We sell toys for children of three and over, and need a table-top robot that tells stories, plays songs and answers spoken questions.
It will stand on shelves and tables in homes, and children will carry it about.

1. Volume: 100,000 a year.
2. It looks like one soft figure with a head, drooping ears, arms and feet, and no joint line crosses its face or belly. Its eyes light up and can blink. The ends of its ears glow in a second colour.
3. Size at most 210 mm wide, 150 mm deep and 220 mm high. Mass at most 550 g.
4. Nine commands, each with its own sign: play, mode, message, plus, minus, next, previous, menu and repeat. A separate talk control must be easy to find without looking. None needs more than 3 N.
5. It doesn't tip over when a command is pressed with one finger, and stands on a 10 degree slope facing any way.
6. Stories come on microSD cards (15 x 11 x 1 mm), which parents change. It also works over home Wi-Fi.
7. It charges from our 5 V micro-USB lead, whose metal plug is 6.85 x 1.8 mm and whose grip is 12 x 8 mm. One charge gives at least 4 hours of play.
8. Safety: nothing comes loose in a drop from 850 mm, or under a 90 N pull on anything a child can get hold of. The talk control takes a 90 N push. The battery can't be reached without a tool.
9. Dry indoor use.
10. The maker is a plastic-toy factory with its own moulding shop and hand assembly benches. Its tools for large mouldings have one cavity and open along one straight line, without slides.

---

**What the numbers ask for**

The hard cases are abuse and balance. At 450 g, a drop from 850 mm brings 0.45 x 9.81 x 0.85 = 3.8 J. The 90 N pull is twenty times the toy's weight, so nothing within reach should rely on friction. A finger on the belly pushes level against only 4.4 N of weight, so the feet need as much thought as the keys.

**One figure from two straight pulls**

A separate head and trunk would put a joint round the neck. Left and right halves would put one down the face. I split the body into front and rear ABS shells in the plane through both ears, so face and belly stay whole. Everything inside draws front to back, and neither tool needs a slide. The openings for the talk key and the ear tips lie across the seam, and each shell forms half of them.

The wall is 2.2 mm and ribs start at 1.1 mm. One cavity per shell is enough: at an assumed 40 s a shot, 100,000 shots take 1,110 hours. A lip 1.5 mm high aligns the seam. Eight 2.6 x 8 mm screws from the back close it, through wells whose 6 mm sleeves slip over the front bosses.

**Upright under a finger**

I estimate the centre of mass 99 mm high and 3 mm behind the seam. The toe pads sit 17 mm in front of the seam, and each pad bears to 4.2 mm from its middle. Heel pads at 17 mm would let the message key, 63 mm up, tip the toy at 4.4 x (17 + 4.2 - 3) / 63 = 1.3 N. That key needs an estimated 1.8 N. So the feet run back into heels, with pads at 39 mm, and the tipping force becomes 2.8 N.

**Nine commands in one skin**

Nine hard caps would need nine openings, some only 7 mm apart from centre to centre, and each cap would be a small part to keep in. A flat membrane wouldn't follow the belly's curve. One compression-moulded silicone pad, 46 x 39 mm at its face, does both jobs. Its face is 1.1 mm thick so that each zone moves alone. A pip under each sign stands 0.2 mm off a 1 N switch. The key board clamps the pad's flange from 2.4 to 1.95 mm.

**A talk key for a 90 N push**

Pushed level at crown height, the toy would tip at 0.9 N or less. The talk key therefore moves downward, and its 32 x 26 mm oval lies within the pads' footprint. A flange 1.3 mm wider than the opening all round holds it in. A 2.5 N switch lifts it.

A switch alone can't take 90 N. After 1 mm the key's ribs land on a bracket's sleeve: four contacts of 1 x 1.38 mm, so a push in the middle gives 90 / 5.5 = 16 MPa. A 2 mm rubber pad takes the travel beyond the switch's 0.25 mm stroke. The bracket slides into slots in both shells.

**Ring eyes on a curved face**

A screen would be flat, but from the bottom of one eye to its top the face falls back by about 14 mm. Instead, clear polycarbonate guides carry light from LEDs on a flat board to frosted faces that follow the curve. A black ABS baffle keeps upper and lower arcs apart, so switching them separately makes a blink. A 2 mm smoked polycarbonate visor, moulded in a polished tool, hides all this until the lamps are on. A closed ring of tape bonds it to the baffle.

**Parts that fingers will pull**

The bezel covers 3.1 mm of the visor's edge. Hooks could spring out, and would be undercuts in the bezel's mould. Eight straight tabs go through the shell and are heat-staked inside. If one tab took all 90 N, its 6.5 x 1.1 mm section would see 13 MPa. The price is that a scratched visor can't be changed.

Each ear tip is translucent polycarbonate with a lamp inside. Its collar is trapped between the shells with 0.8 mm of overlap. A closing screw stands 12.5 mm above the ear's end to keep the halves shut on it.

**Sound, supply and ports**

The visor and keypad fill the front, so a 50 mm, 4 ohm speaker goes in the back of the head, behind 61 holes of 2 mm. It faces away from the child, which is a trade-off. It also puts 100 mm between the speaker's cone and the microphone, which sits in a silicone boot behind a pinhole in the chin. A foam ring squeezed from 3 to 2 mm seals the speaker, and a cup clamps it.

Four hours at a mean 1.3 W need 5.2 Wh. A protected 18650 cell holds 3.7 V x 2.0 Ah = 7.4 Wh. A pouch cell would be lighter, but soft, and would need a rigid case against drops. The steel-cased cell lies low across the feet, strapped down between foam pads and the cradle.

The main board lies level in the trunk with its USB socket, card socket and power switch along the rear edge. They open into a 52 x 21 mm recess that takes the plug's grip. The USB mouth is 0.6 mm below the recess's face. The card latches 0.45 mm below it, where fingers can't grip, and a nail pushes it in to release it.

**Wires across the seam, assembly and service**

Only the microphone, key and eye leads join the two halves. They have 185 mm of free length, taped into one bundle, so the halves can lie side by side, plugged in and tested open. The bundle folds up into the head as they close.

The front half takes baffle, visor, bezel, guides, eye board, keypad, key board, microphone, talk unit and ear tips. The rear takes speaker, main board and cell, whose plug goes in last. Then come eight screws, the foot pads and the card. The same eight screws open it to change the cell.

**Check against the brief**

- Volume and tooling: met. Both shells pull straight from single cavities, and at the assumed 40 s a shot each takes 1,110 of a year's 8,760 hours.
- Appearance: met. The seam runs round the sides and over the crown. The eyes light blue and the ear tips green. How much light leaks from upper to lower arcs, through the guides' clear bridges and the lamps' room, is to be tested.
- Size: met, at 183 x 133 x 200 mm over ears, bezel and talk key, within 210 x 150 x 220 mm.
- Mass: met, at an estimated 450 g of the 550 g allowed.
- Commands: met, with nine signs on the belly and the talk key alone on the crown.
- Key force: the limit is 3 N. The talk key takes 2.5 N in the middle; its rim is to be tested. The belly keys take an estimated 1.8 N. To be tested on moulded pads.
- Tipping: to be tested. On the estimated centre of mass 2.8 N tips it, against 1.8 N at the worst key, so a harder poke will still push it over. If children press that hard in the test, the heels and their pads must reach further back.
- Slope: met on the same estimate. The lowest limit is forward: (17 + 4.2 + 3) / 99 gives 14 degrees, against 10.
- Card: met. Its 11 x 1 mm end passes the 12 x 1.6 mm slot. The main board carries a Wi-Fi controller; its reception, speech pick-up and loudness are to be tested.
- Charging and play: the 6.85 x 1.8 mm plug fits the 8.5 x 3.5 mm opening, and its 12 x 8 mm grip the 52 x 21 mm recess. 7.4 / 1.3 = 5.7 hours against 4, met on an estimated draw.
- 850 mm drop: to be tested.
- 90 N pull: the bezel tabs' 13 MPa is a third of ABS's yield, but the stakes are to be tested. I estimate that the ear halves open by 0.25 mm of the tip's 0.8 mm overlap, also to be tested. So are the power knob, which a flange holds behind its slot, and the keypad and talk key, which theirs hold in the same way. The foot pads are held by adhesive alone and are the likeliest to be picked off. Before release the shells must hold them mechanically, in a shape that still pulls straight from the tools, and that hold is to be tested at 90 N.
- 90 N push: in the middle, the key's landing is sound, at 16 MPa against a yield of about 40. At the rim the key levers over one rib, which then bears more than the push itself. The push alone would be 90 / 1.38 = 65 MPa, beyond ABS's yield of about 40, so there it is missed. The bracket must also catch the key's flange all round, nearer the finger, and grows deeper for it. That and the bracket's slots are to be tested.
- Battery behind screws: met.
- Dry indoor use: met. Grille and ports are left open.
- Nothing loose: missed for the memory card. A child's nail can eject it, it is then a loose small part, and no door covers it. The slot needs a small door with a captive screw, clear of the plug's grip; parents will then need a screwdriver.

I have yet to draw the foot pads' mechanical hold, the flange's landing and the card door into the model that follows, and no tool should be cut before all three are in.

design.py (build123d, millimetres) builds the pieces and their assembly, and ends with product, the parts list, where each made piece names the folder of its shop programs. Its other words: bodies: what moves as one, the first standing still; joins: how the copies of a body hold; joints: a tree, each at 0 in the pose drawn; holds_by: the pair that keeps a setting, or hand, or load; stops: copies that meet at the end of a range; followers: pushed along until they touch; cables: drawn only; order: each copy with the way it comes from, and how far; show: about six seconds of the product at work; limbs: a latch, tab or flap that bends as part of its piece; yearly: how many are made in a year; spec: the ratings, loads, sizes and flows of such a product. Part 1 of 2:

FILE: design.py
"""Table-top story and voice-chat robot for children: one fixed body of two moulded shells, a visor with ring eyes
a nine-key pad in the belly, a talk key on the crown, and a speaker, card slot and charging socket at the back."""

import math
from bisect import bisect
from functools import cache
from itertools import accumulate

from build123d import *


# The body's form. The face looks along -y, and the shells part at y = 0.
HEAD, HEAD_Z = (78, 66, 71), 131  # half width, half depth, half height; the back repeats the front but for the heels
TRUNK, TRUNK_Z, TRUNK_TAPER, TRUNK_FULL = (59.5, 56.5, 41), 44.5, 0.1, 0.35
EAR_ARC, EAR_CENTRE = 98, (-6.7, 105)  # the arc that the ear's outer edge follows
EAR_R, EAR_SWELL, EAR_X, EAR_END = 8.7, 2.2, 81.2, 89.5
SHOULDER, HAND, ARM_R = (45, 65), (62.3, 47.6), 10.3
FOOT, FOOT_X, FOOT_Z = (26, 38.5, 24), 20.5, 21
# The feet run back into heels, which take the push on the belly keys
HEEL_Y, HEEL_TOP, HEEL_WAIST, HEEL_TAPER, HEEL_FULL = 50, 44, 8, 0.15, 10
CROWN_Z = 199.5
DIMPLE_Z, DIMPLE_R, DIMPLE_DEEP, DIMPLE_EDGE = 109.7, 9, 1.5, 5
PAD_D, PAD_T, TOE_PAD_Y, HEEL_PAD_Y = 10, 1, 17, 39  # rubber pads under the soles
SOLE_Z = 0.55  # at the seam; each sole rises from there to its pad
# The lie of the skin's sections, from the crown to the arch between the feet:
# (height angle on the centre line, x and z on the seam, bow in x, bow in z)
SECTIONS = [(90, 0, 202, 0, 0), (79, 20, 200, 0, 0), (68, 42, 191, 0, 0), (58, 62, 175, 0, 0), (51, 79, 155, 2, 1),
            (46, 87, 135, 5, 2), (42, 90, 123, 11, 2), (39, 91, 103, 18, 2), (35, 90, 84, 25, 1), (33, 84, 83, 34, 1),
            (30, 75, 83, 41, 2), (25, 73, 87, 39, 0), (19, 72, 92, 32, 0), (12, 70, 95, 25, 0), (5, 67, 94, 16, 0),
            (-3, 62, 88, 9, -1), (-13, 55, 78, 3, -2), (-22, 56, 76, 0, -2), (-28, 54, 73, 1, -2), (-32, 65, 62, 4, -4),
            (-35, 72, 56, 8, -6), (-38, 71, 48, 10, -4), (-41, 70, 41, 13, 0), (-44, 63, 35, 16, 4), (-47, 59, 37, 12, 5),
            (-50, 57, 33, 8, 4), (-54, 51, 20, 4, 3), (-61, 43, 9, 3, 2), (-68, 35, 1, 2, 2), (-75, 23, -3, 1, 2),
            (-82, 11, 0, 0, 0), (-90, 0, 3, 0, 0)]

# Shells and their screws
WALL, RIB, SKIRT, LIP, LIP_H, PLAY = 2.2, 1.1, 1.05, 0.95, 1.5, 0.1
SKIN_DRAFT, FLAT_DRAFT, RIB_DRAFT, LEAD_IN = 2, 1, 0.6, 25  # degrees
LIP_TAPER = 0.3  # the tongue's lead-in
GRIP = 0.06
SCREW, SMALL_SCREW = (2.6, 8), (2, 6)  # thread-forming screws
BOSS, PILOT, CLEAR, SMALL_BOSS, SMALL_PILOT, SMALL_CLEAR = 5.4, 2.15, 2.9, 4.2, 1.65, 2.3
WELL, WELL_WALL, WELL_FLOOR = 5.6, 1.4, 2
SLEEVE_L, SLEEVE_BORE, SLEEVE_CHAMFER = 6, 5.9, 0.6  # each well ends in a sleeve that finds its boss before anything else meets
TIE_L, RIB_ROOT_Y = 22, 52  # ties run on into the wall
BAR_RIM = 9  # the stiffening rim of the cell strap and the board keeper
# Forks that pinch the leads, two wires abreast: (x, y of the lowest pair, z, angle of the fork, wire, pairs)
EAR_FORK, SPEAKER_FORK = (69, -7.5, 110, 35, 0.9, 1), (0, 46.5, 98, 0, 1.3, 1)
MIC_FORK, KEY_FORK, EYE_FORK = (-14, -40.5, 96, 90, 0.9, 1), (-34, -34, 99, 0, 1, 2), (-18, -46, 115, 90, 1, 3)
LOOP_TOP = (-27, -2, 160)  # where the three leads that cross the seam fold up into the head
EAR_LEAD = (74, -3, 100)  # where each ear lamp's lead passes the ear's screw well
FORK_PRONG, FORK_DEEP = 2.5, 4
# Closing screws: (x, z, y where well and boss meet, y of the pilot's floor, angle of the tie to the wall)
# The second stands low in the ear, and keeps its halves shut on the tip's collar
CLOSING = [(47, 177, -5, -20, 55), (81, 102, 0, -8, 0), (44, 73, -4, -19, 15), (23, 11, -12, -31, -90)]

# Bezel, visor and baffle; insets run along the face from the bezel's edge, depths run in from the skin
BEZEL_W, BEZEL_LOW, BEZEL_HIGH, BEZEL_SAG, BEZEL_FULL, BEZEL_BAND = 129.5, 126.7, 194, 8, 5.5, 7.2
VISOR_DEPTH, VISOR_T, BAFFLE_T, POCKET_INSET = 1.7, 2, 1.6, 3.9
BAFFLE_DEPTH = VISOR_DEPTH + VISOR_T + PLAY
POCKET_DEPTH = BAFFLE_DEPTH + BAFFLE_T + PLAY / 2
LEDGE_T, GATE_RELIEF, GATE_NOTCH = 2, (9, 1.2), 3.4
TAB_ANGLES, TAB_INSET, TAB_W, TAB_T, TAB_L = (26, 64, 116, 154, 205, 250, 290, 335), 2, 6.6, 1.2, 7
STAKE_RIM, STAKE_H, STAKE_PAD = 0.6, 0.9, 1.3
# The baffle's three screws: (x, z from the head's centre, y where post and lug meet, y of the pilot's floor, way to the ledge)
BAFFLE_POSTS = [(-30, 9, -41, -53, -1), (30, 9, -41, -53, -1), (0, 48.5, -31.5, -39, 1)]
LUG, LUG_ROOT, LUG_SHUT_OFF = (7, 6, 2), 3.5, 4  # the room before a lug leans this many degrees, for the mould shuts there
EYE_X, EYE_Z, EYE_D, EYE_STROKE, EYE_SPLIT = 28, 164, 23.6, 3.2, 2
EYE_BOARD_Y, EYE_BOARD = -29, (98, -23, 13)  # its face; width, lower and upper edge from the eyes' level
EYE_POSTS, EYE_PILOT_L = [(side * x, z) for x, z in ((45, -14), (9, 9)) for side in (-1, 1)], 14
GUIDE_LIFT, GUIDE_FOOT, GUIDE_BRIDGE, WELL_T = 2, 2.2, 1.5, 1.7

# Ear tips: (radius, height) down from the ear's end
TIP_LINE = [(8.4, 0), (7, -4.7), (5.6, -9.3), (3.4, -13.4), (0, -15.1)]
TIP_NECK, TIP_COLLAR, TIP_COLLAR_T, TIP_CHAMFER, TIP_KEY, TIP_BORE, LAMP_D = 11, 12.8, 1.3, 0.4, 2, 8.6, 3

# Keypad; places are measured from its centre
KEYPAD, KEYPAD_Z, KEYPAD_R, KEYPAD_FACE_Y = (23.2, 19.6), 49.2, 58, -57
DISH, DISH_DEEP, GROOVE, GROOVE_DEEP, DIVIDER_Z = (12.6, 9.6), 0.7, 0.7, 0.4, -1.5
GROOVES = [((13, 5.6), (19.6, 8.6)), ((13.2, -5.9), (19.6, -8.4))]
KEYS = {"play": (0, 3), "mode": (0, -4.8), "message": (0, 13.8), "plus": (17, 2.6), "next": (17, -4.3),
        "menu": (8.8, -12.6), "repeat": (-8.8, -12.6), "previous": (-17, -4.3), "minus": (-17, 2.6)}
KEY_SKIN, KEY_SKIRT, KEY_FLANGE, KEY_FLANGE_T, KEY_SQUEEZE, PIP, PIP_GAP = 1.1, 1.6, 2.5, 2.4, 0.45, 3.6, 0.2
KEY_BOARD_Y, KEY_BOARD, KEY_COLLAR, KEY_TAB_X, KEY_TAB = -41, (54, 45), 1.8, 8, (3, 2.4, 1.7)
KEY_SEAT_Y = KEY_BOARD_Y - KEY_FLANGE_T + KEY_SQUEEZE
KEY_POSTS, KEY_PILOT_L = [(sx * 23, sz * 16.5) for sx in (-1, 1) for sz in (-1, 1)], 5.1
SWITCH_W, SWITCH_BODY, SWITCH_H, PLUNGER_D, STROKE = 4.5, 3, 7, 2.3, 0.25  # 4.5 mm tactile switch

# Talk key on the crown, its bracket and its board
TALK, TALK_PROUD, TALK_TOP_T, TALK_RIB_H = (16, 13), 0.5, 1.8, 1.8  # the crown key's outline
TALK_FLANGE, TALK_FLANGE_T, TALK_FLANGE_Z, TALK_STEM = 1.5, 1.2, 195.65, (9.8, 7.8)  # the stem is a tube that passes over the switch's body
TALK_LIFT, TALK_TRAVEL = 0.2, 1  # up to the crown and down to the bracket's sleeve; the switch closes after 0.4
BUFFER_D, BUFFER_T = 6, 2  # a rubber pad in the stem takes the travel beyond the switch's stroke
TALK_UNDER_Z = CROWN_Z + TALK_PROUD - TALK_TOP_T
TALK_BOARD_Z, TALK_BOARD, TALK_POST_X = TALK_UNDER_Z - BUFFER_T - SWITCH_H, (32, 19), 11  # its face, size and screws
BRACKET, BRACKET_Z, BRACKET_T, BRACKET_WALL, BRACKET_SPAN = (38.6, 24, 7), 187, 2, 1.4, 44
TALK_RIB_LOW, TALK_RIB_Y = 178.2, (-1, 7)  # the slotted ribs' lower edge, and their mouths in the front and the rear shell

# Microphone behind the pinhole
MIC_Z, MIC_HOLE = 92.5, 1.3
MIC, MIC_SEAT_Y, BOOT_D, BOOT_LIP = (6, 2.7), -49.5, 8, 1
MIC_BACK_Y = MIC_SEAT_Y + BOOT_LIP + MIC[1]
FUNNEL_Y, FUNNEL_D, FUNNEL_L, FUNNEL_ANGLE = -54.2, 1.6, 3.2, 24  # behind the pinhole

# Speaker in the back of the head
SPEAKER_D, SPEAKER_H, SPEAKER_RIM, MAGNET = 50, 20, 3, (32, 10)
SPEAKER_SEAT_Y, GASKET_BORE, GASKET_T, GASKET_SET = 55, 43.5, 3, 2
SPEAKER_Y = SPEAKER_SEAT_Y - GASKET_SET
CUP_Y, CUP_T, CUP_EAR_T, CUP_BOLT_R, CUP_PILOT_L = SPEAKER_Y - SPEAKER_RIM, 1.6, 2, 28.2, 9
GRILLE_HOLE, GRILLE_PITCH, GRILLE_RINGS = 2, 4.8, 4

# Main board, level in the trunk, and the port panel behind it
BOARD_T = 1.6
MAIN_BOARD, MAIN_Z, MAIN_BACK_Y, MAIN_CORNER = (70, 50), 50, 47.5, 9
MAIN_FRONT_Y, MAIN_Y, MAIN_TOP = MAIN_BACK_Y - MAIN_BOARD[1], MAIN_BACK_Y - MAIN_BOARD[1] / 2, MAIN_Z + BOARD_T
PANEL, PANEL_CORNER, PANEL_Z, PANEL_Y, PANEL_T = (52, 21), 9, 53, 48.8, 1.2
USB_X, USB_Y, USB_SHELL, USB_OPENING = 13.5, 44.75, (7.4, 5, 2.6), (8.5, 3.5)  # USB 2.0 Micro-B receptacle
CHARGE_LAMP_X, CHARGE_LAMP_HOLE = (20.4, 23.8), 1.6  # red while it charges, green when it is full
CARD, CARD_RIDGE, CARD_LIFT, CARD_OPENING, CARD_FUNNEL = (11, 15, 0.7), (2, 1), 0.5, (12, 1.6), 50  # microSD card
# The push-push socket latches the card below the panel's face; a nail pushes it further in, and it springs out
CARD_SOCKET, CARD_OFFSET, CARD_END_Y, CARD_STICKOUT, CARD_PUSH, CARD_EJECT = (13.85, 15.95, 1.68), 0.425, 48.35, 1.6, 0.8, 4
POWER_X, POWER_Y, POWER_BODY, LEVER, LEVER_L, POWER_TRAVEL = -17, 43.4, (8.6, 4.4, 4.4), 2, 4, 2
POWER_Z, POWER_LEGS, POWER_HOLE = MAIN_TOP + POWER_BODY[2] / 2, 8.2, 1.5
KNOB, KNOB_H, KNOB_FLANGE, KNOB_SLOT = (5, 4.4), 4, (11.6, 7, 1.2), (8, 5)
KNOB_Y = PANEL_Y - PANEL_T - KNOB_FLANGE[2] - 2 * PLAY
RAIL_Y, RAIL_END_Y, RAIL_W, RAIL_WALL = 3, 44, 3.3, 1.5
KEEPER_X, KEEPER_BOSS_Y, KEEPER_FLOOR_Y, KEEPER_W, KEEPER_T = 48, 13, 30, 9.6, 2

# Cell, low in the trunk
CELL_D, CELL_L, CELL_Y, CELL_Z = 18.6, 68, 11, 27  # 18650 cell, 65 long, with its protection board and leads
CRADLE, CRADLE_X, CRADLE_LIP, CRADLE_TOP, STRAP_X, STRAP_W, STRAP_T = (19.5, 70), CLOSING[-1][0], 5, 45, 43, 12, 2
CELL_PAD, CELL_PAD_X, CELL_PAD_CORNER, CELL_PAD_SET = (18, 11, 5), 25, 1.5, 3.5
STRAP_Y, STRAP_BOSS_Y, STRAP_FLOOR_Y = CELL_Y - CELL_D / 2 - CELL_PAD_SET, 10, 28

# JST PH sockets, 2 mm pitch: (board, x, y, turn, poles)
PITCH, SOCKET_W, SOCKET_H, PLUG_H = 2, 4.5, 6, 8
SOCKETS = {"cell": ("main", 27.5, -13, 0, 3), "speaker": ("main", 18.5, -13, 0, 2), "microphone": ("main", -30, 9, 90, 2),
           "keys": ("main", -30, -16.5, 90, 4), "eyes": ("main", -30, -3, 90, 6), "key board": ("key", -11, 10, 0, 4),
           "eye board": ("eye", 0, -15, 0, 6), "left ear": ("eye", -EYE_X, 0, 90, 2), "right ear": ("eye", EYE_X, 0, 90, 2),
           "talk": ("eye", 0, 0, 0, 2), "talk board": ("talk", 0, 6, 0, 2)}

FORWARD, BACKWARD, OVER = (90, 0, 0), (-90, 0, 0), (0, 180, 0)
HEAD_AT = Location((0, 0, HEAD_Z))
BOARD_AT = {"main": Location((0, MAIN_Y, MAIN_Z)), "key": Location((0, KEY_BOARD_Y + BOARD_T, KEYPAD_Z), FORWARD),
            "eye": Location((0, EYE_BOARD_Y + BOARD_T, EYE_Z), FORWARD), "talk": Location((0, 0, TALK_BOARD_Z - BOARD_T))}
CUP_BOLTS = [(sx * CUP_BOLT_R / math.sqrt(2), HEAD_Z + sz * CUP_BOLT_R / math.sqrt(2)) for sx in (-1, 1) for sz in (-1, 1)]
SIDES = (-1, 1)


def slope(degrees):
    return math.tan(math.radians(degrees))


# ---------------------------------------------------------------- the skin


def ease(value, start, end):
    """Runs smoothly from 0 at start to 1 at end."""
    t = min(max((value - start) / (end - start), 0), 1)
    return t**3 * (10 - 15 * t + 6 * t * t)


def blend(a, b, width):
    """Two bodies, given by their distances, joined by a fillet of that width."""
    apart = min(abs(a - b) / width, 1)
    return min(a, b) - width * ((1 - apart) ** 2 / 4 - (math.cos(math.pi * apart / 2) / math.pi) ** 2)


def oval(x, y, z, radii):
    """Distance from an ellipsoid."""
    a, b, c = radii
    k = math.hypot(x / a, y / b, z / c)
    return k * (k - 1) / math.hypot(x / a / a, y / b / b, z / c / c, 1e-9)


def distance(x, y, z):
    """How far a point lies outside the body: head, ears, trunk, arms and feet, blended into one another."""
    heel = HEEL_WAIST * math.tanh(y / HEEL_WAIST / 1.2) + HEEL_TAPER * y + FOOT[1] / 2 * (y / HEEL_Y) ** HEEL_FULL
    foot_y = heel + (y - heel) * ease(z, -8, HEEL_TOP) if y > 0 else y
    x, y = abs(x), abs(y)
    head = oval(x, y, z - HEAD_Z, HEAD)
    radius = EAR_R + EAR_SWELL * math.tanh((z - EAR_END) / 12)
    ear = math.hypot(math.hypot(x - EAR_CENTRE[0], z - EAR_CENTRE[1]) - EAR_ARC + radius, y) - radius
    ear = -blend(-ear - 12 * ease(z, 172, 232), z - EAR_END + 7, 9)  # it sinks into the crown, and ends below the tip's seat
    rise = math.tanh((z - TRUNK_Z) / TRUNK[2])
    swell = 1 + TRUNK_TAPER * rise + TRUNK_FULL * rise**2
    trunk = oval(x / swell, y / swell, z - TRUNK_Z, TRUNK)
    dx, dz = SHOULDER[0] - HAND[0], SHOULDER[1] - HAND[1]
    along = min(max(((x - HAND[0]) * dx + (z - HAND[1]) * dz) / (dx * dx + dz * dz), 0), 1)
    arm = math.hypot(x - HAND[0] - along * dx, y, z - HAND[1] - along * dz) - ARM_R
    feet = blend(*(oval(x + side * FOOT_X, foot_y, z - FOOT_Z, FOOT) for side in SIDES), 7)
    above = -blend(-blend(head, ear, 12 + 12 * ease(z, 75, 135)), CROWN_Z + 1.5 - z, 7)
    below = blend(blend(trunk, feet, 5.5 + 10 * ease(z, 0, 25)), arm, 8 + 6 * ease(z, 30, 65))
    return blend(above, below, 14 + 10 * ease(y, 0, 55))


def normal(point):
    steps = (Vector(0.01, 0, 0), Vector(0, 0.01 if point.Y else 0, 0), Vector(0, 0, 0.01))
    return Vector(*(distance(*(point + step)) - distance(*(point - step)) for step in steps)).normalized()


def reach(start, way=(0, -1, 0)):
    """Where a line from inside the body meets the skin."""
    (x, y, z), (a, b, c), near, far = start, way, 0, 120
    for _ in range(26):
        s = (near + far) / 2
        near, far = (s, far) if distance(x + a * s, y + b * s, z + c * s) < 0 else (near, s)
    return Vector(x + a * s, y + b * s, z + c * s)


@cache
def sections(way=-1, steps=3, points=40):
    """Each section's points on the front's skin (-1) or the back's (1), with their normals, from the centre line to the seam."""
    mirrored = lambda row, pole: (2 * pole[0] - row[0], -row[1], *row[2:])
    rows, out = [mirrored(SECTIONS[1], SECTIONS[0]), *SECTIONS, mirrored(SECTIONS[-2], SECTIONS[-1])], []
    for i in range(1, (len(SECTIONS) - 1) * steps):
        k, t = i // steps, i % steps / steps
        weights = [(1 - t) ** 3, 3 * t**3 - 6 * t * t + 4, -3 * t**3 + 3 * t * t + 3 * t + 1, t**3]
        angle, x, z, bow_x, bow_z = (sum(w * v for w, v in zip(weights, column)) / 6 for column in zip(*rows[k : k + 4]))
        seam = Vector(x, 0, z)
        for _ in range(25):
            seam -= normal(seam) * distance(*seam) * 0.8
        middle = reach((0, 0, 100), (0, way * math.cos(math.radians(angle)), math.sin(math.radians(angle))))
        path = Edge.make_bezier((0, 0, middle.Z), (seam.X / 3, 0, middle.Z), (2 * seam.X / 3 + bow_x, 0, (2 * middle.Z + seam.Z) / 3 + bow_z), seam)
        over = lambda share, curve=path.geom_adaptor(): reach(Vector(curve.Value(math.sin(share * math.pi / 2))), (0, way, 0))
        rough = [middle, *(over(j / points) for j in range(1, points)), seam]
        run, between = [0, *accumulate((b - a).length for a, b in zip(rough, rough[1:]))], []
        for j in range(1, points):  # closer toward the seam, where the ears and arms are
            length = run[-1] * (j / points + math.sin(j / points * math.pi / 2)) / 2
            at = bisect(run, length) - 1
            between.append(over((at + (length - run[at]) / (run[at + 1] - run[at])) / points))
        out.append([(p, normal(p)) for p in (middle, *between, seam)])
    return out


def flats(inset, way, draft=None):
    """What is cut off a half for the crown, the soles and the ends of the ears; each flat leans away from the seam."""
    def beyond(z, out, x0, x1, high, lean):
        corners = [(x0, way * y, z - out * (inset + y * lean)) for y in (-4, 60)] + [(x0, way * y, z + out * high) for y in (60, -4)]
        return Solid.extrude(Face(Wire.make_polygon(corners)), (x1 - x0, 0, 0))

    lean = slope(FLAT_DRAFT if draft is None else draft)
    sole = (PAD_T - SOLE_Z) / (HEEL_PAD_Y if way > 0 else TOE_PAD_Y) if draft is None else lean
    ears = [beyond(EAR_END, -1, side * 67.5, side * 100, 12, lean) for side in SIDES]
    return [beyond(CROWN_Z, 1, -50, 50, 10, lean), beyond(SOLE_Z, -1, -50, 50, 10, sole), *ears]


def poles(inset):
    return [reach((0, 0, 100), (0, 0, way)) - Vector(0, 0, way * inset) for way in (1, -1)]


@cache
def skin(inset, way=-1):
    """A half of the body as one solid, lofted through the sections; with an inset, the room inside a wall."""
    arches = []
    for section in sections(way):
        half = [p - n * (inset + slope(SKIN_DRAFT) * abs(p.Y) / (1 + (p.Y / 8) ** 2)) for p, n in section]
        points = [Vector(-p.X, p.Y, p.Z) for p in half[:0:-1]] + half
        arches.append(Wire(Edge.make_spline(points, parameters=list(range(len(points))))))
    top, bottom = poles(inset)
    face = Shell.make_loft([Vertex(*top), *arches, Vertex(*bottom)]).face()
    seam = Face(Wire([edge for edge in face.edges() if edge.length > 1]))
    return Solid(Shell([face, seam])).fix().cut(*flats(inset, way))


def seam_prism(inset, y0, y1, taper=0.0):
    """The body's outline at the seam, drawn in by the inset, from y0 to y1, where it is drawn in further by the taper."""
    def outline(inset, y):
        half = [p - n * inset for p, n in (section[-1] for section in sections(-1))]
        top, bottom = poles(inset)
        return Wire(Edge.make_spline([top, *half, bottom, *(Vector(-p.X, 0, p.Z) for p in half[::-1])], periodic=True)).translate((0, y, 0))

    prism = Solid.make_loft([outline(inset, y0), outline(inset + taper, y1)]) if taper else Solid.extrude(Face(outline(inset, y0)), (0, y1 - y0, 0))
    return prism.cut(*flats(inset, 1, math.degrees(math.atan2(taper, y1 - y0))))


# ---------------------------------------------------------------- the face, about the head's centre


@cache
def dome(depth):
    """The head's ellipsoid, that much below the skin."""
    ball = Solid.make_sphere(1).rotate(Axis.Z, 90)
    a, b, c = (radius - depth for radius in HEAD)
    return ball.transform_geometry(Matrix([[a, 0, 0, 0], [0, b, 0, 0], [0, 0, c, 0], [0, 0, 0, 1]]))


def face_point(angle, inset, depth):
    """A point at that angle round the bezel, that far in from its edge and that deep below the skin."""
    def way(degrees):
        cos, sin = math.cos(math.radians(degrees)), math.sin(math.radians(degrees))
        z = (BEZEL_HIGH + BEZEL_LOW + (BEZEL_HIGH - BEZEL_LOW) * sin) / 2 + (BEZEL_FULL * sin - BEZEL_SAG) * cos**2
        u, w = BEZEL_W / 2 * cos / HEAD[0], (z - HEAD_Z) / HEAD[2]
        return Vector(u, -math.sqrt(1 - u * u - w * w), w)

    out = way(angle)
    inward = out.cross(way(angle + 0.1) - way(angle - 0.1)).normalized()
    turn = inset / math.hypot(*(r * v for r, v in zip(HEAD, inward)))
    return Vector(*((r - depth) * v for r, v in zip(HEAD, out * math.cos(turn) + inward * math.sin(turn))))


@cache
def face_loop(inset, depth):
    points = [face_point(90 + 7.5 * k, inset, depth) for k in range(48)]
    return Wire(Edge.make_spline(points, periodic=True, parameters=list(range(49))))


def face_strips(profile):
    """A profile of (inset, depth) corners, swept round the bezel's line; a list among them is a rounded stretch."""
    stretches = [item if isinstance(item, list) else [item] for item in profile]
    strips = [(a[-1], b[0]) for a, b in zip(stretches, stretches[1:])] + [s for s in stretches if len(s) > 1]
    return [Shell.make_loft([face_loop(*p) for p in strip], ruled=len(strip) == 2).face() for strip in strips]


def face_ring(*profile):
    return Solid(Shell(face_strips([*profile, profile[0]]))).fix()


def face_plug(*profile):
    """All that lies inside the swept profile, closed by a cone in front of the face and another behind it."""
    middle = (face_point(90, *profile[-1]) + face_point(270, *profile[-1])) / 2
    ends = ((profile[0], middle.normalized() * 170), (profile[-1], middle * 0.8))
    return Solid(Shell(face_strips(profile) + [Shell.make_loft([face_loop(*p), Vertex(*apex)], ruled=True).face() for p, apex in ends])).fix()


@cache
def pane(front, back, inset):
    """The face between two depths, inside a line at that inset."""
    trench = face_ring((inset, front - 1), (inset, back + 1), (inset - 2, back + 1), (inset - 2, front - 1))
    return dome(front).cut(dome(back)).cut(trench).solids().sort_by(SortBy.VOLUME)[0]


def tab_planes():
    """Where each of the bezel's tabs ends inside the shell: x across the tab, z back along it."""
    out = []
    for angle in TAB_ANGLES:
        root, ahead = (face_point(a, TAB_INSET, VISOR_DEPTH) for a in (angle, angle + 0.1))
        out.append(Plane(root + Vector(0, TAB_L, 0), x_dir=(ahead.X - root.X, 0, ahead.Z - root.Z), z_dir=(0, 1, 0)))
    return out


# ---------------------------------------------------------------- drafted features along y


def post(x, z, d, tip, root, draft=RIB_DRAFT):
    """A round post or core pin, d across at its tip, that grows toward its root."""
    length, plane = abs(root - tip), Plane((x, tip, z), z_dir=(0, root - tip, 0))
    return Solid.make_cone(d / 2, d / 2 + length * slope(draft), length, plane) if draft else Solid.make_cylinder(d / 2, length, plane)


def pilot(x, z, d, mouth, floor):
    """A boss's cored hole, d across where the screw enters, and narrower toward its floor."""
    return post(x, z, d - 2 * abs(mouth - floor) * slope(RIB_DRAFT), floor, mouth + math.copysign(1, mouth - floor))


def block(plane, w, h, length, draft=RIB_DRAFT):
    """A block, w by h on the plane, that grows along the plane's normal."""
    grow = length * slope(draft)
    corner = Plane(plane.from_local_coords((-w / 2, h / 2, 0)), x_dir=plane.x_dir, z_dir=-plane.y_dir)
    return Solid.make_wedge(w, length, h, -grow, -grow, w + grow, h + grow, corner)


def rib(start, end, tip, root, thick=RIB, draft=RIB_DRAFT):
    """A rib between two (x, z) places."""
    a, b = Vector(start[0], tip, start[1]), Vector(end[0], tip, end[1])
    return block(Plane((a + b) / 2, x_dir=b - a, z_dir=(0, root - tip, 0)), (b - a).length, thick, abs(root - tip), draft)


def tapered(outline, z, tip, root, draft):
    """A loft from a rounded outline(grow) at its tip to the grown outline at its root, on the centre line at height z."""
    grown = abs(root - tip) * slope(draft)
    return Solid.make_loft([Location((0, y, z), FORWARD) * outline(grow) for y, grow in ((tip, 0), (root, grown))])


def ellipse(radii, more=0.0):
    return lambda grow: Wire.make_ellipse(radii[0] + more + grow, radii[1] + more + grow)


def rounded(size, radius, more=0.0):
    def outline(grow):
        face = Face.make_rect(size[0] + 2 * (more + grow), size[1] + 2 * (more + grow))
        return face.fillet_2d(radius + more + grow, face.vertices()).outer_wire()

    return outline


def tie(x, z, angle, start, tip, root):
    """The rib that ties a closing boss or well to the nearest wall."""
    dx, dz = math.copysign(math.cos(math.radians(angle)), x), math.sin(math.radians(angle))
    return rib((x + start * dx, z + start * dz), (x + TIE_L * dx, z + TIE_L * dz), tip, root)


def talk_ribs(way):  # two ribs under the crown, whose flared slots carry the talk bracket
    x, level, mouth = BRACKET[0] / 2 + RIB / 2 + 3 * PLAY, BRACKET_Z + BRACKET_T / 2, TALK_RIB_Y[way > 0]
    ends = (-30, level), (30, level)
    slot = rib(*ends, way * (BRACKET[1] / 2 + PLAY), 0, BRACKET_T + (2 if way > 0 else 0.5) * PLAY, RIB_DRAFT / 2)
    flare = rib(*ends, mouth + way * 2.5, mouth - way, BRACKET_T, LEAD_IN)
    return [rib((side * x, TALK_RIB_LOW), (side * x, CROWN_Z), mouth, way * 48).cut(slot, flare) for side in SIDES]


def wire_fork(x, y, z, angle, wire, pairs, side=1):  # a slotted rib, a little narrower in the slot than two wires
    way, dx, dz = math.copysign(1, y), math.cos(math.radians(angle)), math.sin(math.radians(angle))
    ends = lambda half: [(side * (x + k * half * dx), z + k * half * dz) for k in SIDES]
    floor, deep = y + way * wire, FORK_DEEP + (pairs - 1) * wire
    slot = rib(*ends(wire - PLAY), floor, floor - way * 2 * deep, 4)
    return rib(*ends(wire + FORK_PRONG), floor - way * deep, way * HEAD[1]).cut(slot)


def seam_openings():
    """The openings that the two shells form between them, for the talk key and the ear tips."""
    with BuildPart() as openings:
        with BuildSketch(Plane.XY.offset(CROWN_Z - WALL - 1.5)):
            Ellipse(TALK[0] + 2 * PLAY, TALK[1] + 2 * PLAY)
        extrude(amount=WALL + 3.5)
        with BuildSketch(Plane.XY.offset(EAR_END - 2)):
            with GridLocations(2 * EAR_X, 0, 2, 1):
                Circle(TIP_NECK / 2 + PLAY)
                Rectangle(TIP_COLLAR + PLAY, TIP_KEY + PLAY)
        extrude(amount=WALL + 2.5)
    return openings.solids()


# ---------------------------------------------------------------- the shells


@cache
def front_skin(inset):
    """The front half with the dimple in its chin."""
    spot = reach((0, 0, DIMPLE_Z))
    ball = Solid.make_sphere(DIMPLE_R + inset, Plane(spot + normal(spot) * (DIMPLE_R - DIMPLE_DEEP), x_dir=(0, -1, 0), z_dir=(1, 0, 0)))
    dented = skin(inset).cut(ball).solid()
    return dented if inset else dented.fillet(DIMPLE_EDGE, dented.faces().filter_by(GeomType.SPHERE)[0].edges())


def visor_ledge():  # the stepped seat behind the window, with a pad under each stake
    back, wall = POCKET_DEPTH + LEDGE_T, POCKET_INSET - LEDGE_T
    ledge = face_ring((-3, 1.6), (BEZEL_BAND + 1, 1.6), (BEZEL_BAND + 1, back), (wall, back), (wall - 0.2, VISOR_DEPTH + LEDGE_T), (-0.5, VISOR_DEPTH + LEDGE_T))
    pads = [block(plane.reverse(), TAB_W + 2 * STAKE_PAD, TAB_T + 2 * STAKE_PAD, TAB_L + 3) for plane in tab_planes()]
    return [piece.moved(HEAD_AT) for piece in (ledge, *pads)]


def lug_span(x, z, way, inward, outward):
    return (x, HEAD_Z + z - way * inward), (x, HEAD_Z + z + way * outward)


def baffle_lugs():  # they reach from the ledge into the window, and the baffle is screwed to them
    return [rib(*lug_span(x, z, way, LUG[1] / 2, LUG[1] / 2 + LUG_ROOT), y + LUG[2], floor - 1.5, LUG[0])
            for x, z, y, floor, way in BAFFLE_POSTS]


def lug_seats():  # the room before each lug, and its screw's hole
    return [rib(*lug_span(x, z, way, LUG[1] / 2 + 0.3, LUG[1] / 2), y, floor - 2, LUG[0] + 0.6, LUG_SHUT_OFF)
            .fuse(post(x, HEAD_Z + z, SMALL_CLEAR, y + LUG[2], y - 1, 0)) for x, z, y, floor, way in BAFFLE_POSTS]


def keypad_notch():  # for the key on the keypad's flange
    top = KEYPAD_Z + KEYPAD[1]
    return rib((KEY_TAB_X, top - 4), (KEY_TAB_X, top + 3), KEY_SEAT_Y - KEY_TAB[2] - KEY_SQUEEZE - 0.3, KEY_SEAT_Y + 1, KEY_TAB[0] + 3 * PLAY, 3)


def keypad_seat():  # the collar with its notch, and the key board's posts
    collar = tapered(ellipse(KEYPAD, KEY_COLLAR), KEYPAD_Z, KEY_SEAT_Y, KEYPAD_FACE_Y - 1, RIB_DRAFT)
    places = [(x, KEYPAD_Z + z) for x, z in KEY_POSTS]
    return [collar.cut(keypad_notch()), *(post(*at, SMALL_BOSS, KEY_BOARD_Y, -54).cut(pilot(*at, SMALL_PILOT, KEY_BOARD_Y, KEY_BOARD_Y - KEY_PILOT_L)) for at in places)]


def microphone_socket():
    socket = post(0, MIC_Z, BOOT_D + 2.6, MIC_BACK_Y, -60)
    return socket.cut(post(0, MIC_Z, BOOT_D, MIC_SEAT_Y, -40, 0), post(0, MIC_Z, MIC[0], -61, -40))


def closing_bosses():
    out = []
    for side in SIDES:
        for x, z, joint, floor, angle in CLOSING:
            boss = post(side * x, z, BOSS, joint, floor - 10).fuse(tie(side * x, z, angle, BOSS / 2 - 0.8, joint - SLEEVE_L - 1, floor - 10))
            out.append(boss.cut(pilot(side * x, z, PILOT, joint, floor)))
    return out


@cache
def front_outside():
    """The visor's stepped window, the tabs' slots, the keypad's opening and the microphone's pinhole."""
    window = face_plug((0, -2), (0, VISOR_DEPTH), (POCKET_INSET - PLAY, VISOR_DEPTH), (POCKET_INSET, POCKET_DEPTH), (BEZEL_BAND, POCKET_DEPTH),
                       (BEZEL_BAND + 0.4, POCKET_DEPTH + 3))
    slots = [block(plane.offset(0.3).reverse(), TAB_W + 2 * PLAY, TAB_T + PLAY, TAB_L + 6) for plane in tab_planes()]
    keypad = tapered(ellipse(KEYPAD, PLAY), KEYPAD_Z, KEY_SEAT_Y, -60, RIB_DRAFT).cut(keypad_notch())
    gates = face_point(270, POCKET_INSET, POCKET_DEPTH - 0.3)  # a relief for the gate marks of visor and baffle
    relief = rib((-GATE_RELIEF[0] / 2, gates.Z), (GATE_RELIEF[0] / 2, gates.Z), gates.Y, gates.Y - 6, GATE_RELIEF[1], 2)
    window = window.fuse(relief).moved(HEAD_AT).fuse(*lug_seats())
    return [window, *(slot.moved(HEAD_AT) for slot in slots), keypad, post(0, MIC_Z, MIC_HOLE, FUNNEL_Y, -60, 0)]


@cache
def front_room():
    """The hollow of the front shell, less all that stands in it."""
    room = front_skin(WALL).fuse(post(0, MIC_Z, FUNNEL_D, FUNNEL_Y, FUNNEL_Y + FUNNEL_L, FUNNEL_ANGLE))
    forks = [*(wire_fork(*fork) for fork in (MIC_FORK, KEY_FORK, EYE_FORK)), *(wire_fork(*EAR_FORK, side) for side in SIDES)]
    return room.cut(*visor_ledge(), *baffle_lugs(), *keypad_seat(), microphone_socket(), *closing_bosses(), *talk_ribs(-1), *forks)


@cache
def lip():  # the front shell's tongue, which stops short of the talk key and the ear tips
    gaps = [rib((-TALK[0] - 2, CROWN_Z), (TALK[0] + 2, CROWN_Z), -1, LIP_H + 1, 8, 0),
            *(rib((side * (EAR_X - 10), EAR_END), (side * (EAR_X + 10), EAR_END), -1, LIP_H + 1, 9, 0) for side in SIDES)]
    return seam_prism(SKIRT + PLAY, 0, LIP_H, LIP_TAPER).cut(seam_prism(SKIRT + PLAY + LIP, -1, LIP_H + 1), *gaps)


def make_front_shell():
    with BuildPart() as shell:
        add(front_skin(0))
        add(front_room(), mode=Mode.SUBTRACT)
        add(lip())
        add(front_outside() + seam_openings(), mode=Mode.SUBTRACT)
    return shell.part


def rear_skin(inset):
    return skin(inset, 1)


@cache
def rear_wells():  # the outsides of the screw wells, whose sleeves reach across the seam and over the front shell's bosses
    out = []
    for side in SIDES:
        for x, z, joint, _, _ in CLOSING:
            mouth = joint - SLEEVE_L
            bore = post(side * x, z, SLEEVE_BORE, joint, mouth - 1)
            flare = post(side * x, z, SLEEVE_BORE, mouth + SLEEVE_CHAMFER / slope(LEAD_IN), mouth - 1, LEAD_IN)
            out.append(post(side * x, z, WELL + 2 * WELL_WALL, mouth, RIB_ROOT_Y).cut(bore, flare))
    return out


def well_ties():
    return [tie(side * x, z, angle, WELL / 2 + 1, LIP_H + 1, RIB_ROOT_Y) for side in SIDES for x, z, _, _, angle in CLOSING]


def speaker_seat():  # the ring that the gasket lies on, and the cup's bosses
    ring = post(0, HEAD_Z, SPEAKER_D - 1.2, SPEAKER_SEAT_Y, HEAD[1]).cut(post(0, HEAD_Z, GASKET_BORE + 1.5, HEAD[1] + 1, CUP_Y - 1))
    return [ring, *(post(x, z, BOSS, CUP_Y, HEAD[1]).cut(pilot(x, z, PILOT, CUP_Y, CUP_Y + CUP_PILOT_L)) for x, z in CUP_BOLTS)]


def board_rails():  # the back of the port panel, and on each side a grooved rail and the keeper's boss
    edge, level = MAIN_BOARD[0] / 2, MAIN_Z + BOARD_T / 2
    groove = rib((-edge - PLAY, level), (edge + PLAY, level), RAIL_END_Y, 0, BOARD_T + 2 * PLAY)
    out = [tapered(rounded(PANEL, PANEL_CORNER, 1.8), PANEL_Z, PANEL_Y - PANEL_T, 60, SKIN_DRAFT)]
    for side in SIDES:
        rail = rib((side * (edge - RAIL_W / 2), level), (side * (edge + RAIL_W / 2), level), RAIL_Y, MAIN_BACK_Y, BOARD_T + 2 * RAIL_WALL)
        web = rib((side * edge, level), (side * TRUNK[0], level), KEEPER_BOSS_Y + 1, MAIN_BACK_Y)
        boss = post(side * KEEPER_X, level, BOSS, KEEPER_BOSS_Y, RIB_ROOT_Y)
        out.append(rail.fuse(web, boss).cut(groove, pilot(side * KEEPER_X, level, PILOT, KEEPER_BOSS_Y, KEEPER_FLOOR_Y)))
    return out


def card_roof():  # it covers the socket's mouth, so that a tilted card can't ride over the socket
    level = MAIN_TOP + CARD_SOCKET[2] + 4 * PLAY + RIB / 2
    return rib((-CARD_SOCKET[0] / 2, level), (CARD_SOCKET[0] / 2, level), PANEL_Y - PANEL_T - 3, PANEL_Y - PANEL_T / 2, RIB, 3)


def cell_cradle():  # on each side a saddle that stands on the foot's screw well, an end stop and the strap's boss
    middle = CELL_Y - (CRADLE[0] - CELL_D) / 2
    bed = Solid.make_cylinder(CRADLE[0] / 2, CELL_L, Plane((-CELL_L / 2, middle, CELL_Z), z_dir=(1, 0, 0)))
    mouth = rib((-CELL_L / 2, CELL_Z), (CELL_L / 2, CELL_Z), middle, 0, CRADLE[0] + PLAY, 3)
    out, tip = [], CELL_Y - CRADLE_LIP
    for side in SIDES:
        out.append(rib((side * CRADLE_X, CLOSING[-1][1]), (side * CRADLE_X, CRADLE_TOP), tip, TRUNK[1]).cut(bed, mouth))
        end = side * (CRADLE[1] + RIB) / 2
        stop = rib((end, CELL_Z - 5), (end, CELL_Z + 2), tip, RIB_ROOT_Y)
        web = rib((end, CELL_Z), (side * TRUNK[0], CELL_Z), STRAP_BOSS_Y + 1, RIB_ROOT_Y)
        boss = post(side * STRAP_X, CELL_Z, BOSS, STRAP_BOSS_Y, RIB_ROOT_Y)
        out.append(boss.fuse(stop, web).cut(pilot(side * STRAP_X, CELL_Z, PILOT, STRAP_BOSS_Y, STRAP_FLOOR_Y)))
    return out


def grille():  # rings of holes before the speaker
    places = [place.position for ring in range(GRILLE_RINGS + 1) for place in PolarLocations(ring * GRILLE_PITCH, max(6 * ring, 1), 90)]
    backs = [-reach((p.X, 0, HEAD_Z + p.Y)).Y for p in places]
    return [post(p.X, HEAD_Z + p.Y, GRILLE_HOLE, back - WALL - 0.8, back + 1, 0) for p, back in zip(places, backs)]


@cache
def rear_outside():  # the screw wells, and the port panel's recess with its openings
    out = []
    for side in SIDES:
        for x, z, joint, _, _ in CLOSING:
            out.append(post(side * x, z, WELL, joint + WELL_FLOOR, RIB_ROOT_Y).fuse(post(side * x, z, CLEAR, joint, joint + 3, 0)))
    back = PANEL_Y - PANEL_T
    openings = [(USB_X, MAIN_TOP + USB_SHELL[2] / 2, USB_OPENING), (POWER_X, POWER_Z, KNOB_SLOT)]
    ports = [tapered(rounded(size, 0.5), z, back, PANEL_Y + 1, 1).translate((x, 0, 0)) for x, z, size in openings]
    ports += [post(x, MAIN_TOP + CHARGE_LAMP_HOLE / 2, CHARGE_LAMP_HOLE, back, PANEL_Y + 1) for x in CHARGE_LAMP_X]
    slot, level = rounded(CARD_OPENING, 0.5), MAIN_TOP + CARD_LIFT + CARD_RIDGE[1] / 2
    ports += [tapered(slot, level, back, PANEL_Y + 1, 1), tapered(slot, level, back + 0.4, PANEL_Y + 0.2, CARD_FUNNEL)]  # the funnel leads in card and nail
    return out + [tapered(rounded(PANEL, PANEL_CORNER), PANEL_Z, PANEL_Y, 60, SKIN_DRAFT).fuse(*ports)]


@cache
def rear_room():
    """The hollow of the rear shell, less all that stands in it."""
    return rear_skin(WALL).cut(*rear_wells(), *well_ties(), *talk_ribs(1), *speaker_seat(), *board_rails(), card_roof(), *cell_cradle(), wire_fork(*SPEAKER_FORK))


@cache
def rebate():  # the rear shell's step for the tongue
    return seam_prism(SKIRT, -1, LIP_H + 2 * PLAY).cut(*rear_wells())


def make_rear_shell():
    with BuildPart() as shell:
        add(rear_skin(0))
        add(rear_room(), mode=Mode.SUBTRACT)
        add(rebate(), mode=Mode.SUBTRACT)
        add([well.split(Plane.XZ) for well in rear_wells()])
        add(rear_outside() + grille() + seam_openings(), mode=Mode.SUBTRACT)
    return shell.part


# ---------------------------------------------------------------- bezel, visor and eyes

BEZEL_CREST = [(4.9, -0.9), (5.8, -0.9), (6.6, -0.4), (BEZEL_BAND, VISOR_DEPTH - PLAY)]
BEZEL_EDGE = (PLAY, -0.15)


def bezel_tabs(staked):  # as staked, or with the length that makes their heads
    head = (TAB_W + 2 * STAKE_RIM, TAB_T + 2 * STAKE_RIM)
    spare = STAKE_H * head[0] * head[1] / ((TAB_W - PLAY) * (TAB_T - PLAY))
    out = []
    for plane in tab_planes():
        tab = block(plane.offset(spare).reverse(), TAB_W - PLAY, TAB_T - PLAY, TAB_L + spare + 4, 0.5) & dome(0.5)
        out.append(tab.split(plane, Keep.BOTTOM).fuse(block(plane.offset(STAKE_H).reverse(), *head, STAKE_H, 0)) if staked else tab)
    return out


def make_bezel(staked=True):
    with BuildPart() as bezel:
        add(face_ring(BEZEL_EDGE, BEZEL_CREST, (PLAY, VISOR_DEPTH - PLAY)))
        add(bezel_tabs(staked))
    return bezel.part


def make_visor():
    with BuildPart() as visor:
        add(pane(VISOR_DEPTH, VISOR_DEPTH + VISOR_T, POCKET_INSET + 2 * PLAY))
    return visor.part


def eye_ring(side, more, tip, root):
    """An eye's ring, wider by more on both edges, that thickens from its tip to its root."""
    x, z, grow = side * EYE_X, EYE_Z - HEAD_Z, abs(root - tip) * slope(FLAT_DRAFT)
    return post(x, z, EYE_D + 2 * more, tip, root, FLAT_DRAFT).cut(post(x, z, EYE_D - 2 * (EYE_STROKE + more + grow), root, tip, FLAT_DRAFT))


def eye_split(side, thick, tip, root):
    return rib((side * EYE_X - 16, EYE_Z - HEAD_Z), (side * EYE_X + 16, EYE_Z - HEAD_Z), tip, root, thick)


@cache
def baffle_body():  # the baffle before its face is trimmed: a mask with four arc wells, and posts for its own and the board's screws
    bridge = EYE_BOARD_Y - GUIDE_LIFT - GUIDE_BRIDGE
    with BuildPart() as body:
        add([eye_ring(side, WELL_T, EYE_BOARD_Y - PLAY, -60) for side in SIDES])
        add([post(x, EYE_Z - HEAD_Z + z, SMALL_BOSS, EYE_BOARD_Y, -58) for x, z in EYE_POSTS])
        add([post(x, z, SMALL_BOSS, y, -62) for x, z, y, _, _ in BAFFLE_POSTS])
        add(dome(BAFFLE_DEPTH + 0.8), mode=Mode.INTERSECT)
        add(pane(BAFFLE_DEPTH - 1, BAFFLE_DEPTH + BAFFLE_T, POCKET_INSET + 2 * PLAY))
        for side in SIDES:
            web = eye_split(side, EYE_SPLIT - 0.6, bridge, -61)  # the board clamps the guide's bridges against it
            add(eye_ring(side, 0, -60, EYE_BOARD_Y).cut(web), mode=Mode.SUBTRACT)
            notch = Plane((side * EYE_X, bridge - 0.6, EYE_Z - HEAD_Z - (EYE_D + WELL_T) / 2), x_dir=(1, 0, 0), z_dir=(0, 1, 0))
            add(block(notch, GATE_NOTCH, 2 * WELL_T, EYE_BOARD_Y - bridge + 1, 3), mode=Mode.SUBTRACT)  # clears the guide's gate mark
        add([pilot(x, EYE_Z - HEAD_Z + z, SMALL_PILOT, EYE_BOARD_Y, EYE_BOARD_Y - EYE_PILOT_L) for x, z in EYE_POSTS], mode=Mode.SUBTRACT)
        add([pilot(x, z, SMALL_PILOT, y, floor) for x, z, y, floor, _ in BAFFLE_POSTS], mode=Mode.SUBTRACT)
    return body.part


def make_eye_baffle():
    with BuildPart() as baffle:
        add(baffle_body())
        add(dome(BAFFLE_DEPTH), mode=Mode.INTERSECT)
    return baffle.part


def light_guide(side):
    """Two clear arcs, joined by bridges whose feet stand on the board. Their polished walls, with air round them, carry the
    lamps' light forward by total reflection, and only the frosted faces behind the visor scatter it."""
    back = EYE_BOARD_Y - GUIDE_LIFT
    with BuildPart() as guide:
        add(eye_ring(side, -PLAY, -60, back))
        add(dome(BAFFLE_DEPTH), mode=Mode.INTERSECT)
        add(eye_split(side, EYE_SPLIT - 0.4, back - GUIDE_BRIDGE, -61), mode=Mode.SUBTRACT)
        add([post(side * EYE_X + way * (EYE_D - EYE_STROKE) / 2, EYE_Z - HEAD_Z, GUIDE_FOOT, EYE_BOARD_Y, back) for way in SIDES])
    return guide.part


def make_left_light_guide():
    return light_guide(-1)


def make_right_light_guide():
    return light_guide(1)


# ---------------------------------------------------------------- ear tips, keys and small mouldings

TIP_COLLAR_Z = WALL + 2 * PLAY
LAMP_Z = -2  # the lamp's seat in the tip, low enough for its lead to pass under the ear's screw well


def tip_hollow():  # the core of an ear tip, with slots for the four ribs that carry the lamp
    top = TIP_COLLAR_Z + TIP_COLLAR_T
    with BuildPart() as hollow:
        with BuildSketch(Plane.XZ):
            with BuildLine():
                Polyline((0, -12.4), (0, top), (TIP_BORE / 2, top), (TIP_BORE / 2 - 0.2, -4))
                Spline((TIP_BORE / 2 - 0.2, -4), (3.2, -8.6), (0, -12.4), tangents=((-0.05, -1), (-1, 0)))
            make_face()
        revolve()
        with BuildSketch(Plane.XY.offset(LAMP_Z)):
            with PolarLocations(LAMP_D / 2, 4, 45):
                Rectangle(4, 1, align=(Align.MIN, Align.CENTER))
        extrude(amount=-16, taper=-RIB_DRAFT, mode=Mode.SUBTRACT)
    return hollow.part


def make_ear_tip():
    top = TIP_COLLAR_Z + TIP_COLLAR_T
    with BuildPart() as tip:
        with BuildSketch(Plane.XZ):
            with BuildLine():
                Spline(*TIP_LINE, tangents=((-0.3, -1), (-1, 0)))
                Polyline(TIP_LINE[0], (TIP_NECK / 2, 0), (TIP_NECK / 2, TIP_COLLAR_Z), (TIP_COLLAR / 2 - TIP_CHAMFER, TIP_COLLAR_Z),
                         (TIP_COLLAR / 2, TIP_COLLAR_Z + TIP_CHAMFER), (TIP_COLLAR / 2, top), (0, top), TIP_LINE[-1])
            make_face()
        revolve()
        with BuildSketch():  # two keys on the neck keep the lamp's wires from twisting
            Rectangle(TIP_COLLAR - 2 * PLAY, TIP_KEY)
        extrude(amount=TIP_COLLAR_Z + TIP_CHAMFER + PLAY)
        add(tip_hollow(), mode=Mode.SUBTRACT)
    return tip.part


KEYPAD_H = KEY_BOARD_Y - KEYPAD_FACE_Y


def keypad_ball(depth):
    return Solid.make_sphere(KEYPAD_R - depth, Plane((0, 0, KEYPAD_H - KEYPAD_R), x_dir=(0, 0, -1), z_dir=(0, 1, 0)))


def keypad_wall(more, z0, z1):
    """The keypad's oval, wider by more at z0 and drafted toward z1."""
    return Solid.make_loft([ellipse(KEYPAD, more)(-(z - z0) * slope(RIB_DRAFT)).translate((0, 0, z)) for z in (z0, z1)])

def stroke(*points):
    """Moulded lines from point to point, added to the sketch in hand."""
    for a, b in zip(points, points[1:]):
        with Locations(((a[0] + b[0]) / 2, (a[1] + b[1]) / 2)):
            Rectangle(math.dist(a, b), GROOVE, rotation=math.degrees(math.atan2(b[1] - a[1], b[0] - a[0])))


def centre_marks():
    """The centre key's dividing line, with play and pause above it and the mode sign below."""
    with BuildSketch() as marks:
        stroke((-9.5, DIVIDER_Z), (9.5, DIVIDER_Z))
        with Locations(KEYS["play"]):
            Polygon((-4, -2.2), (-0.3, 0), (-4, 2.2), align=None)
            with Locations((1.2, 0), (3.1, 0)):
                Rectangle(1, 4.4)
        with Locations(KEYS["mode"]):
            SlotOverall(3.4, 1.6, rotation=90)
    return marks.sketch


def ring_marks():
    """The five radial grooves, the two level lines and the seven signs of the ring."""
    with BuildSketch() as marks:
        stroke((0, -10.6), (0, -18))
        for side, skip in zip(SIDES, ("previous", "next")):
            for line in (*GROOVES, ((14, DIVIDER_Z), (21.2, DIVIDER_Z))):
                stroke(*((side * x, z) for x, z in line))
            with Locations(KEYS[skip]):
                Polygon(*[(-side * 0.9, -1.3), (side * 1.2, 0), (-side * 0.9, 1.3)][::side], align=None)
                with Locations((side * 2, 0)):
                    Rectangle(GROOVE, 2.6)
        with Locations(KEYS["minus"], KEYS["plus"]):
            Rectangle(4.4, 0.9)
        with Locations(KEYS["plus"]):
            Rectangle(0.9, 4.4)
        with Locations(KEYS["menu"]):
            with GridLocations(0, 1.6, 1, 3):
                Rectangle(4.4, GROOVE)
        with Locations(KEYS["repeat"]):
            Circle(2.4)
            Circle(2.4 - GROOVE, mode=Mode.SUBTRACT)
        with Locations(KEYS["message"]):
            Rectangle(5.4, 4.2)
            Polygon((-2, -1.4), (2, -1.4), (2, 0.7), (0, -0.7), (-2, 0.7), align=None, mode=Mode.SUBTRACT)
            Polygon((-1.8, 1.4), (0, 0.15), (1.8, 1.4), align=None, mode=Mode.SUBTRACT)
    return marks.sketch


def sunk(sketch, depth):
    """Marks sunk that deep into the keypad's curved face."""
    return [Solid.extrude(face.translate((0, 0, 9)), (0, 0, 9)).cut(keypad_ball(depth)) for face in sketch.faces()]


def make_keypad():
    dish, back = (Solid.make_loft([ellipse(DISH)(grow).translate((0, 0, z - sink)) for z, grow in ((KEYPAD_H - 2.6, -2), (KEYPAD_H + 0.2, 1.6))])
                  for sink in (0, 1.3 * KEY_SKIN))
    under_dish = back.cut(keypad_ball(DISH_DEEP + KEY_SKIN))
    marks = sunk(ring_marks(), GROOVE_DEEP) + sunk(centre_marks(), DISH_DEEP + GROOVE_DEEP)
    with BuildPart() as pad:
        add(keypad_wall(0, 0, KEYPAD_H + 1) & keypad_ball(0))
        with BuildSketch():
            Ellipse(KEYPAD[0] + KEY_FLANGE, KEYPAD[1] + KEY_FLANGE)
        extrude(amount=KEY_FLANGE_T)
        with BuildSketch(Plane.XY.offset(KEY_FLANGE_T)):  # a key in the collar's notch keeps the signs upright
            with Locations((KEY_TAB_X, KEYPAD[1] - 0.8)):
                Rectangle(*KEY_TAB[:2])
        extrude(amount=KEY_TAB[2])
        add((keypad_wall(-KEY_SKIRT, 0, KEYPAD_H) & keypad_ball(KEY_SKIN)).cut(under_dish), mode=Mode.SUBTRACT)  # a thin skin lets each key move alone
        with Locations(*((x, z, SWITCH_H + PIP_GAP) for x, z in KEYS.values())):  # a pip over each switch
            Cone(PIP / 2, PIP / 2 + 0.4, KEYPAD_H - SWITCH_H - PIP_GAP, align=(Align.CENTER, Align.CENTER, Align.MIN))
        add(keypad_wall(10, 0, KEYPAD_H + 1).cut(keypad_ball(0)) & keypad_wall(-1, 0, KEYPAD_H + 1), mode=Mode.SUBTRACT)
        add(dish.cut(keypad_ball(DISH_DEEP)), mode=Mode.SUBTRACT)
        add(marks, mode=Mode.SUBTRACT)
    return pad.part


TALK_H = CROWN_Z + TALK_PROUD - TALK_FLANGE_Z
TALK_SLEEVE_D, TALK_SLEEVE_Z = TALK_STEM[0] + 3 * PLAY, TALK_UNDER_Z - TALK_RIB_H - TALK_TRAVEL


def make_talk_key():
    under = Plane.XY.offset(TALK_H - TALK_TOP_T)
    with BuildPart() as key:
        with BuildSketch():
            Ellipse(*TALK)
        with BuildSketch(Plane.XY.offset(TALK_H)):
            Ellipse(TALK[0] - PLAY, TALK[1] - PLAY)
        loft()
        fillet(key.faces().sort_by(Axis.Z)[-1].edges(), 0.6)
        with BuildSketch():  # the flange that keeps it under the crown
            Ellipse(TALK[0] + TALK_FLANGE, TALK[1] + TALK_FLANGE)
        extrude(amount=TALK_FLANGE_T)
        with BuildSketch(Plane.XY.offset(TALK_FLANGE_T)):  # two pads where the crown is highest, so that the lift is the same all round
            with GridLocations(2 * TALK[0], 0, 2, 1):
                Rectangle(2 * TALK_FLANGE - 0.8, 6)
        extrude(amount=TALK_LIFT)
        with BuildSketch():
            Ellipse(TALK[0] - 1.5, TALK[1] - 1.5)
        extrude(amount=TALK_H - TALK_TOP_T, mode=Mode.SUBTRACT)
        with BuildSketch(under):  # the ribs land on the bracket's sleeve
            Rectangle(2 * TALK[0] - 2, 1)
            Rectangle(1, 2 * TALK[1] - 2)
        extrude(amount=-TALK_RIB_H)
        with BuildSketch(under):  # the stem, which runs in the sleeve
            Circle(TALK_STEM[0] / 2)
        extrude(amount=BRACKET_Z + BRACKET[2] - BRACKET_T - TALK_UNDER_Z, taper=RIB_DRAFT)
        chamfer(key.faces().sort_by(Axis.Z)[0].edges(), 0.3)
        with BuildSketch(under):
            Circle(TALK_STEM[1] / 2 - PLAY)
        extrude(amount=-2 * TALK_H, taper=-RIB_DRAFT, mode=Mode.SUBTRACT)
    return key.part


def make_talk_bracket():  # an upturned box that guides and stops the talk key, and carries its board
    w, d, h = BRACKET
    with BuildPart() as bracket:
        with BuildSketch():
            Rectangle(w, d)
        extrude(amount=h, taper=FLAT_DRAFT)
        with BuildSketch():  # the tongues that slide into the ribs' slots
            Rectangle(BRACKET_SPAN, d)
        extrude(amount=BRACKET_T)
        with BuildSketch():
            Rectangle(w - 2 * BRACKET_WALL, d - 2 * BRACKET_WALL)
        extrude(amount=h - BRACKET_T, taper=FLAT_DRAFT, mode=Mode.SUBTRACT)
        with BuildSketch(Plane.XY.offset(h)):  # the sleeve
            Circle(TALK_SLEEVE_D / 2 + BRACKET_WALL)
        extrude(amount=TALK_SLEEVE_Z - BRACKET_Z - h, taper=FLAT_DRAFT)
        with BuildSketch(Plane.XY.offset(h - BRACKET_T)):  # the board's bosses
            with GridLocations(2 * TALK_POST_X, 0, 2, 1):
                Circle(SMALL_BOSS / 2 + PLAY)
        extrude(amount=TALK_BOARD_Z - BRACKET_Z - h + BRACKET_T, taper=FLAT_DRAFT)
        with BuildSketch(Plane.XY.offset(TALK_SLEEVE_Z - BRACKET_Z)):  # the sleeve's bore
            Circle(TALK_SLEEVE_D / 2)
        extrude(amount=-h, taper=-RIB_DRAFT, mode=Mode.SUBTRACT)
        with GridLocations(2 * TALK_POST_X, 0, 2, 1):
            Hole(SMALL_PILOT / 2)
    return bracket.part


def make_power_slider():
    with BuildPart() as slider:
        with BuildSketch():
            RectangleRounded(*KNOB_FLANGE[:2], 1)
        extrude(amount=KNOB_FLANGE[2])
        with BuildSketch(Plane.XY.offset(KNOB_FLANGE[2])):
            RectangleRounded(*KNOB, 0.6)
        extrude(amount=KNOB_H, taper=1)
        chamfer(slider.faces().sort_by(Axis.Z)[-1].edges(), 0.3)  # it leads the knob into its slot
        with BuildSketch(Plane.XY.offset(KNOB_FLANGE[2] + KNOB_H)):  # ridges for the finger
            with GridLocations(1.6, 0, 3, 1):
                Rectangle(0.9, KNOB[1] - 1.2)
        extrude(amount=0.4, taper=15)
        with BuildSketch():  # the seat that is pushed onto the switch's lever, with its lead-in
            Rectangle(LEVER - GRIP, LEVER - GRIP)
        extrude(amount=POWER_Y + POWER_BODY[1] / 2 + LEVER_L - KNOB_Y, mode=Mode.SUBTRACT)
        chamfer(slider.faces().sort_by(Axis.Z)[0].inner_wires()[0].edges(), 0.5)
    return slider.part


CUP_H = SPEAKER_H - SPEAKER_RIM + 1.5 + CUP_T
CUP_NOTCH = (6, 7)


def make_speaker_cup():
    with BuildPart() as cup:
        with BuildSketch():
            Circle(SPEAKER_D / 2)
        extrude(amount=CUP_H, taper=2)
        fillet(cup.faces().sort_by(Axis.Z)[-1].edges(), 3)
        with BuildSketch():
            with PolarLocations(CUP_BOLT_R - 2, 4, 45):
                SlotCenterToCenter(4, 7)
        extrude(amount=CUP_EAR_T)
        with BuildSketch():
            Circle(SPEAKER_D / 2 - CUP_T)
        extrude(amount=CUP_H - CUP_T, taper=2, mode=Mode.SUBTRACT)
        fillet(cup.faces().filter_by(Plane.XY).sort_by(Axis.Z)[-2].edges(), 3 - CUP_T)
        with PolarLocations(CUP_BOLT_R, 4, 45):
            Hole(CLEAR / 2)
        with BuildSketch():  # the way out for the speaker's lead
            with Locations((0, -SPEAKER_D / 2 + 1)):
                Rectangle(CUP_NOTCH[0], 4.4)
        extrude(amount=CUP_NOTCH[1], taper=5, mode=Mode.SUBTRACT)
    return cup.part


def make_speaker_gasket():
    with BuildPart() as gasket:
        with BuildSketch():
            Circle(SPEAKER_D / 2)
            Circle(GASKET_BORE / 2, mode=Mode.SUBTRACT)
        extrude(amount=GASKET_T)
    return gasket.part


def screwed_bar(span, width, thick, foot):
    """A bar with a stiffening rim in front, and at each end a foot that reaches back to its boss and sinks the screw."""
    with BuildPart() as bar:
        with BuildSketch():
            SlotCenterToCenter(2 * span, width)
        extrude(amount=thick + BAR_RIM, taper=RIB_DRAFT)
        with BuildSketch(Plane.XY.offset(thick + BAR_RIM)):
            SlotCenterToCenter(2 * span, width - 2.8)
        extrude(amount=-BAR_RIM, taper=RIB_DRAFT, mode=Mode.SUBTRACT)
        with BuildSketch():
            with GridLocations(2 * span, 0, 2, 1):
                Circle(WELL / 2 + WELL_WALL + 0.2)
        extrude(amount=-foot, taper=RIB_DRAFT)
        with BuildSketch(Plane.XY.offset(thick)):
            with GridLocations(2 * span, 0, 2, 1):
                Circle(WELL / 2 + 0.2)
        extrude(amount=WELL_FLOOR - thick - foot, taper=RIB_DRAFT, mode=Mode.SUBTRACT)
        with GridLocations(2 * span, 0, 2, 1):
            Cylinder(CLEAR / 2, 4 * foot, mode=Mode.SUBTRACT)
    return bar.part


def make_cell_strap():
    with BuildPart() as strap:
        add(screwed_bar(STRAP_X, STRAP_W, STRAP_T, STRAP_BOSS_Y - STRAP_Y))
    return strap.part
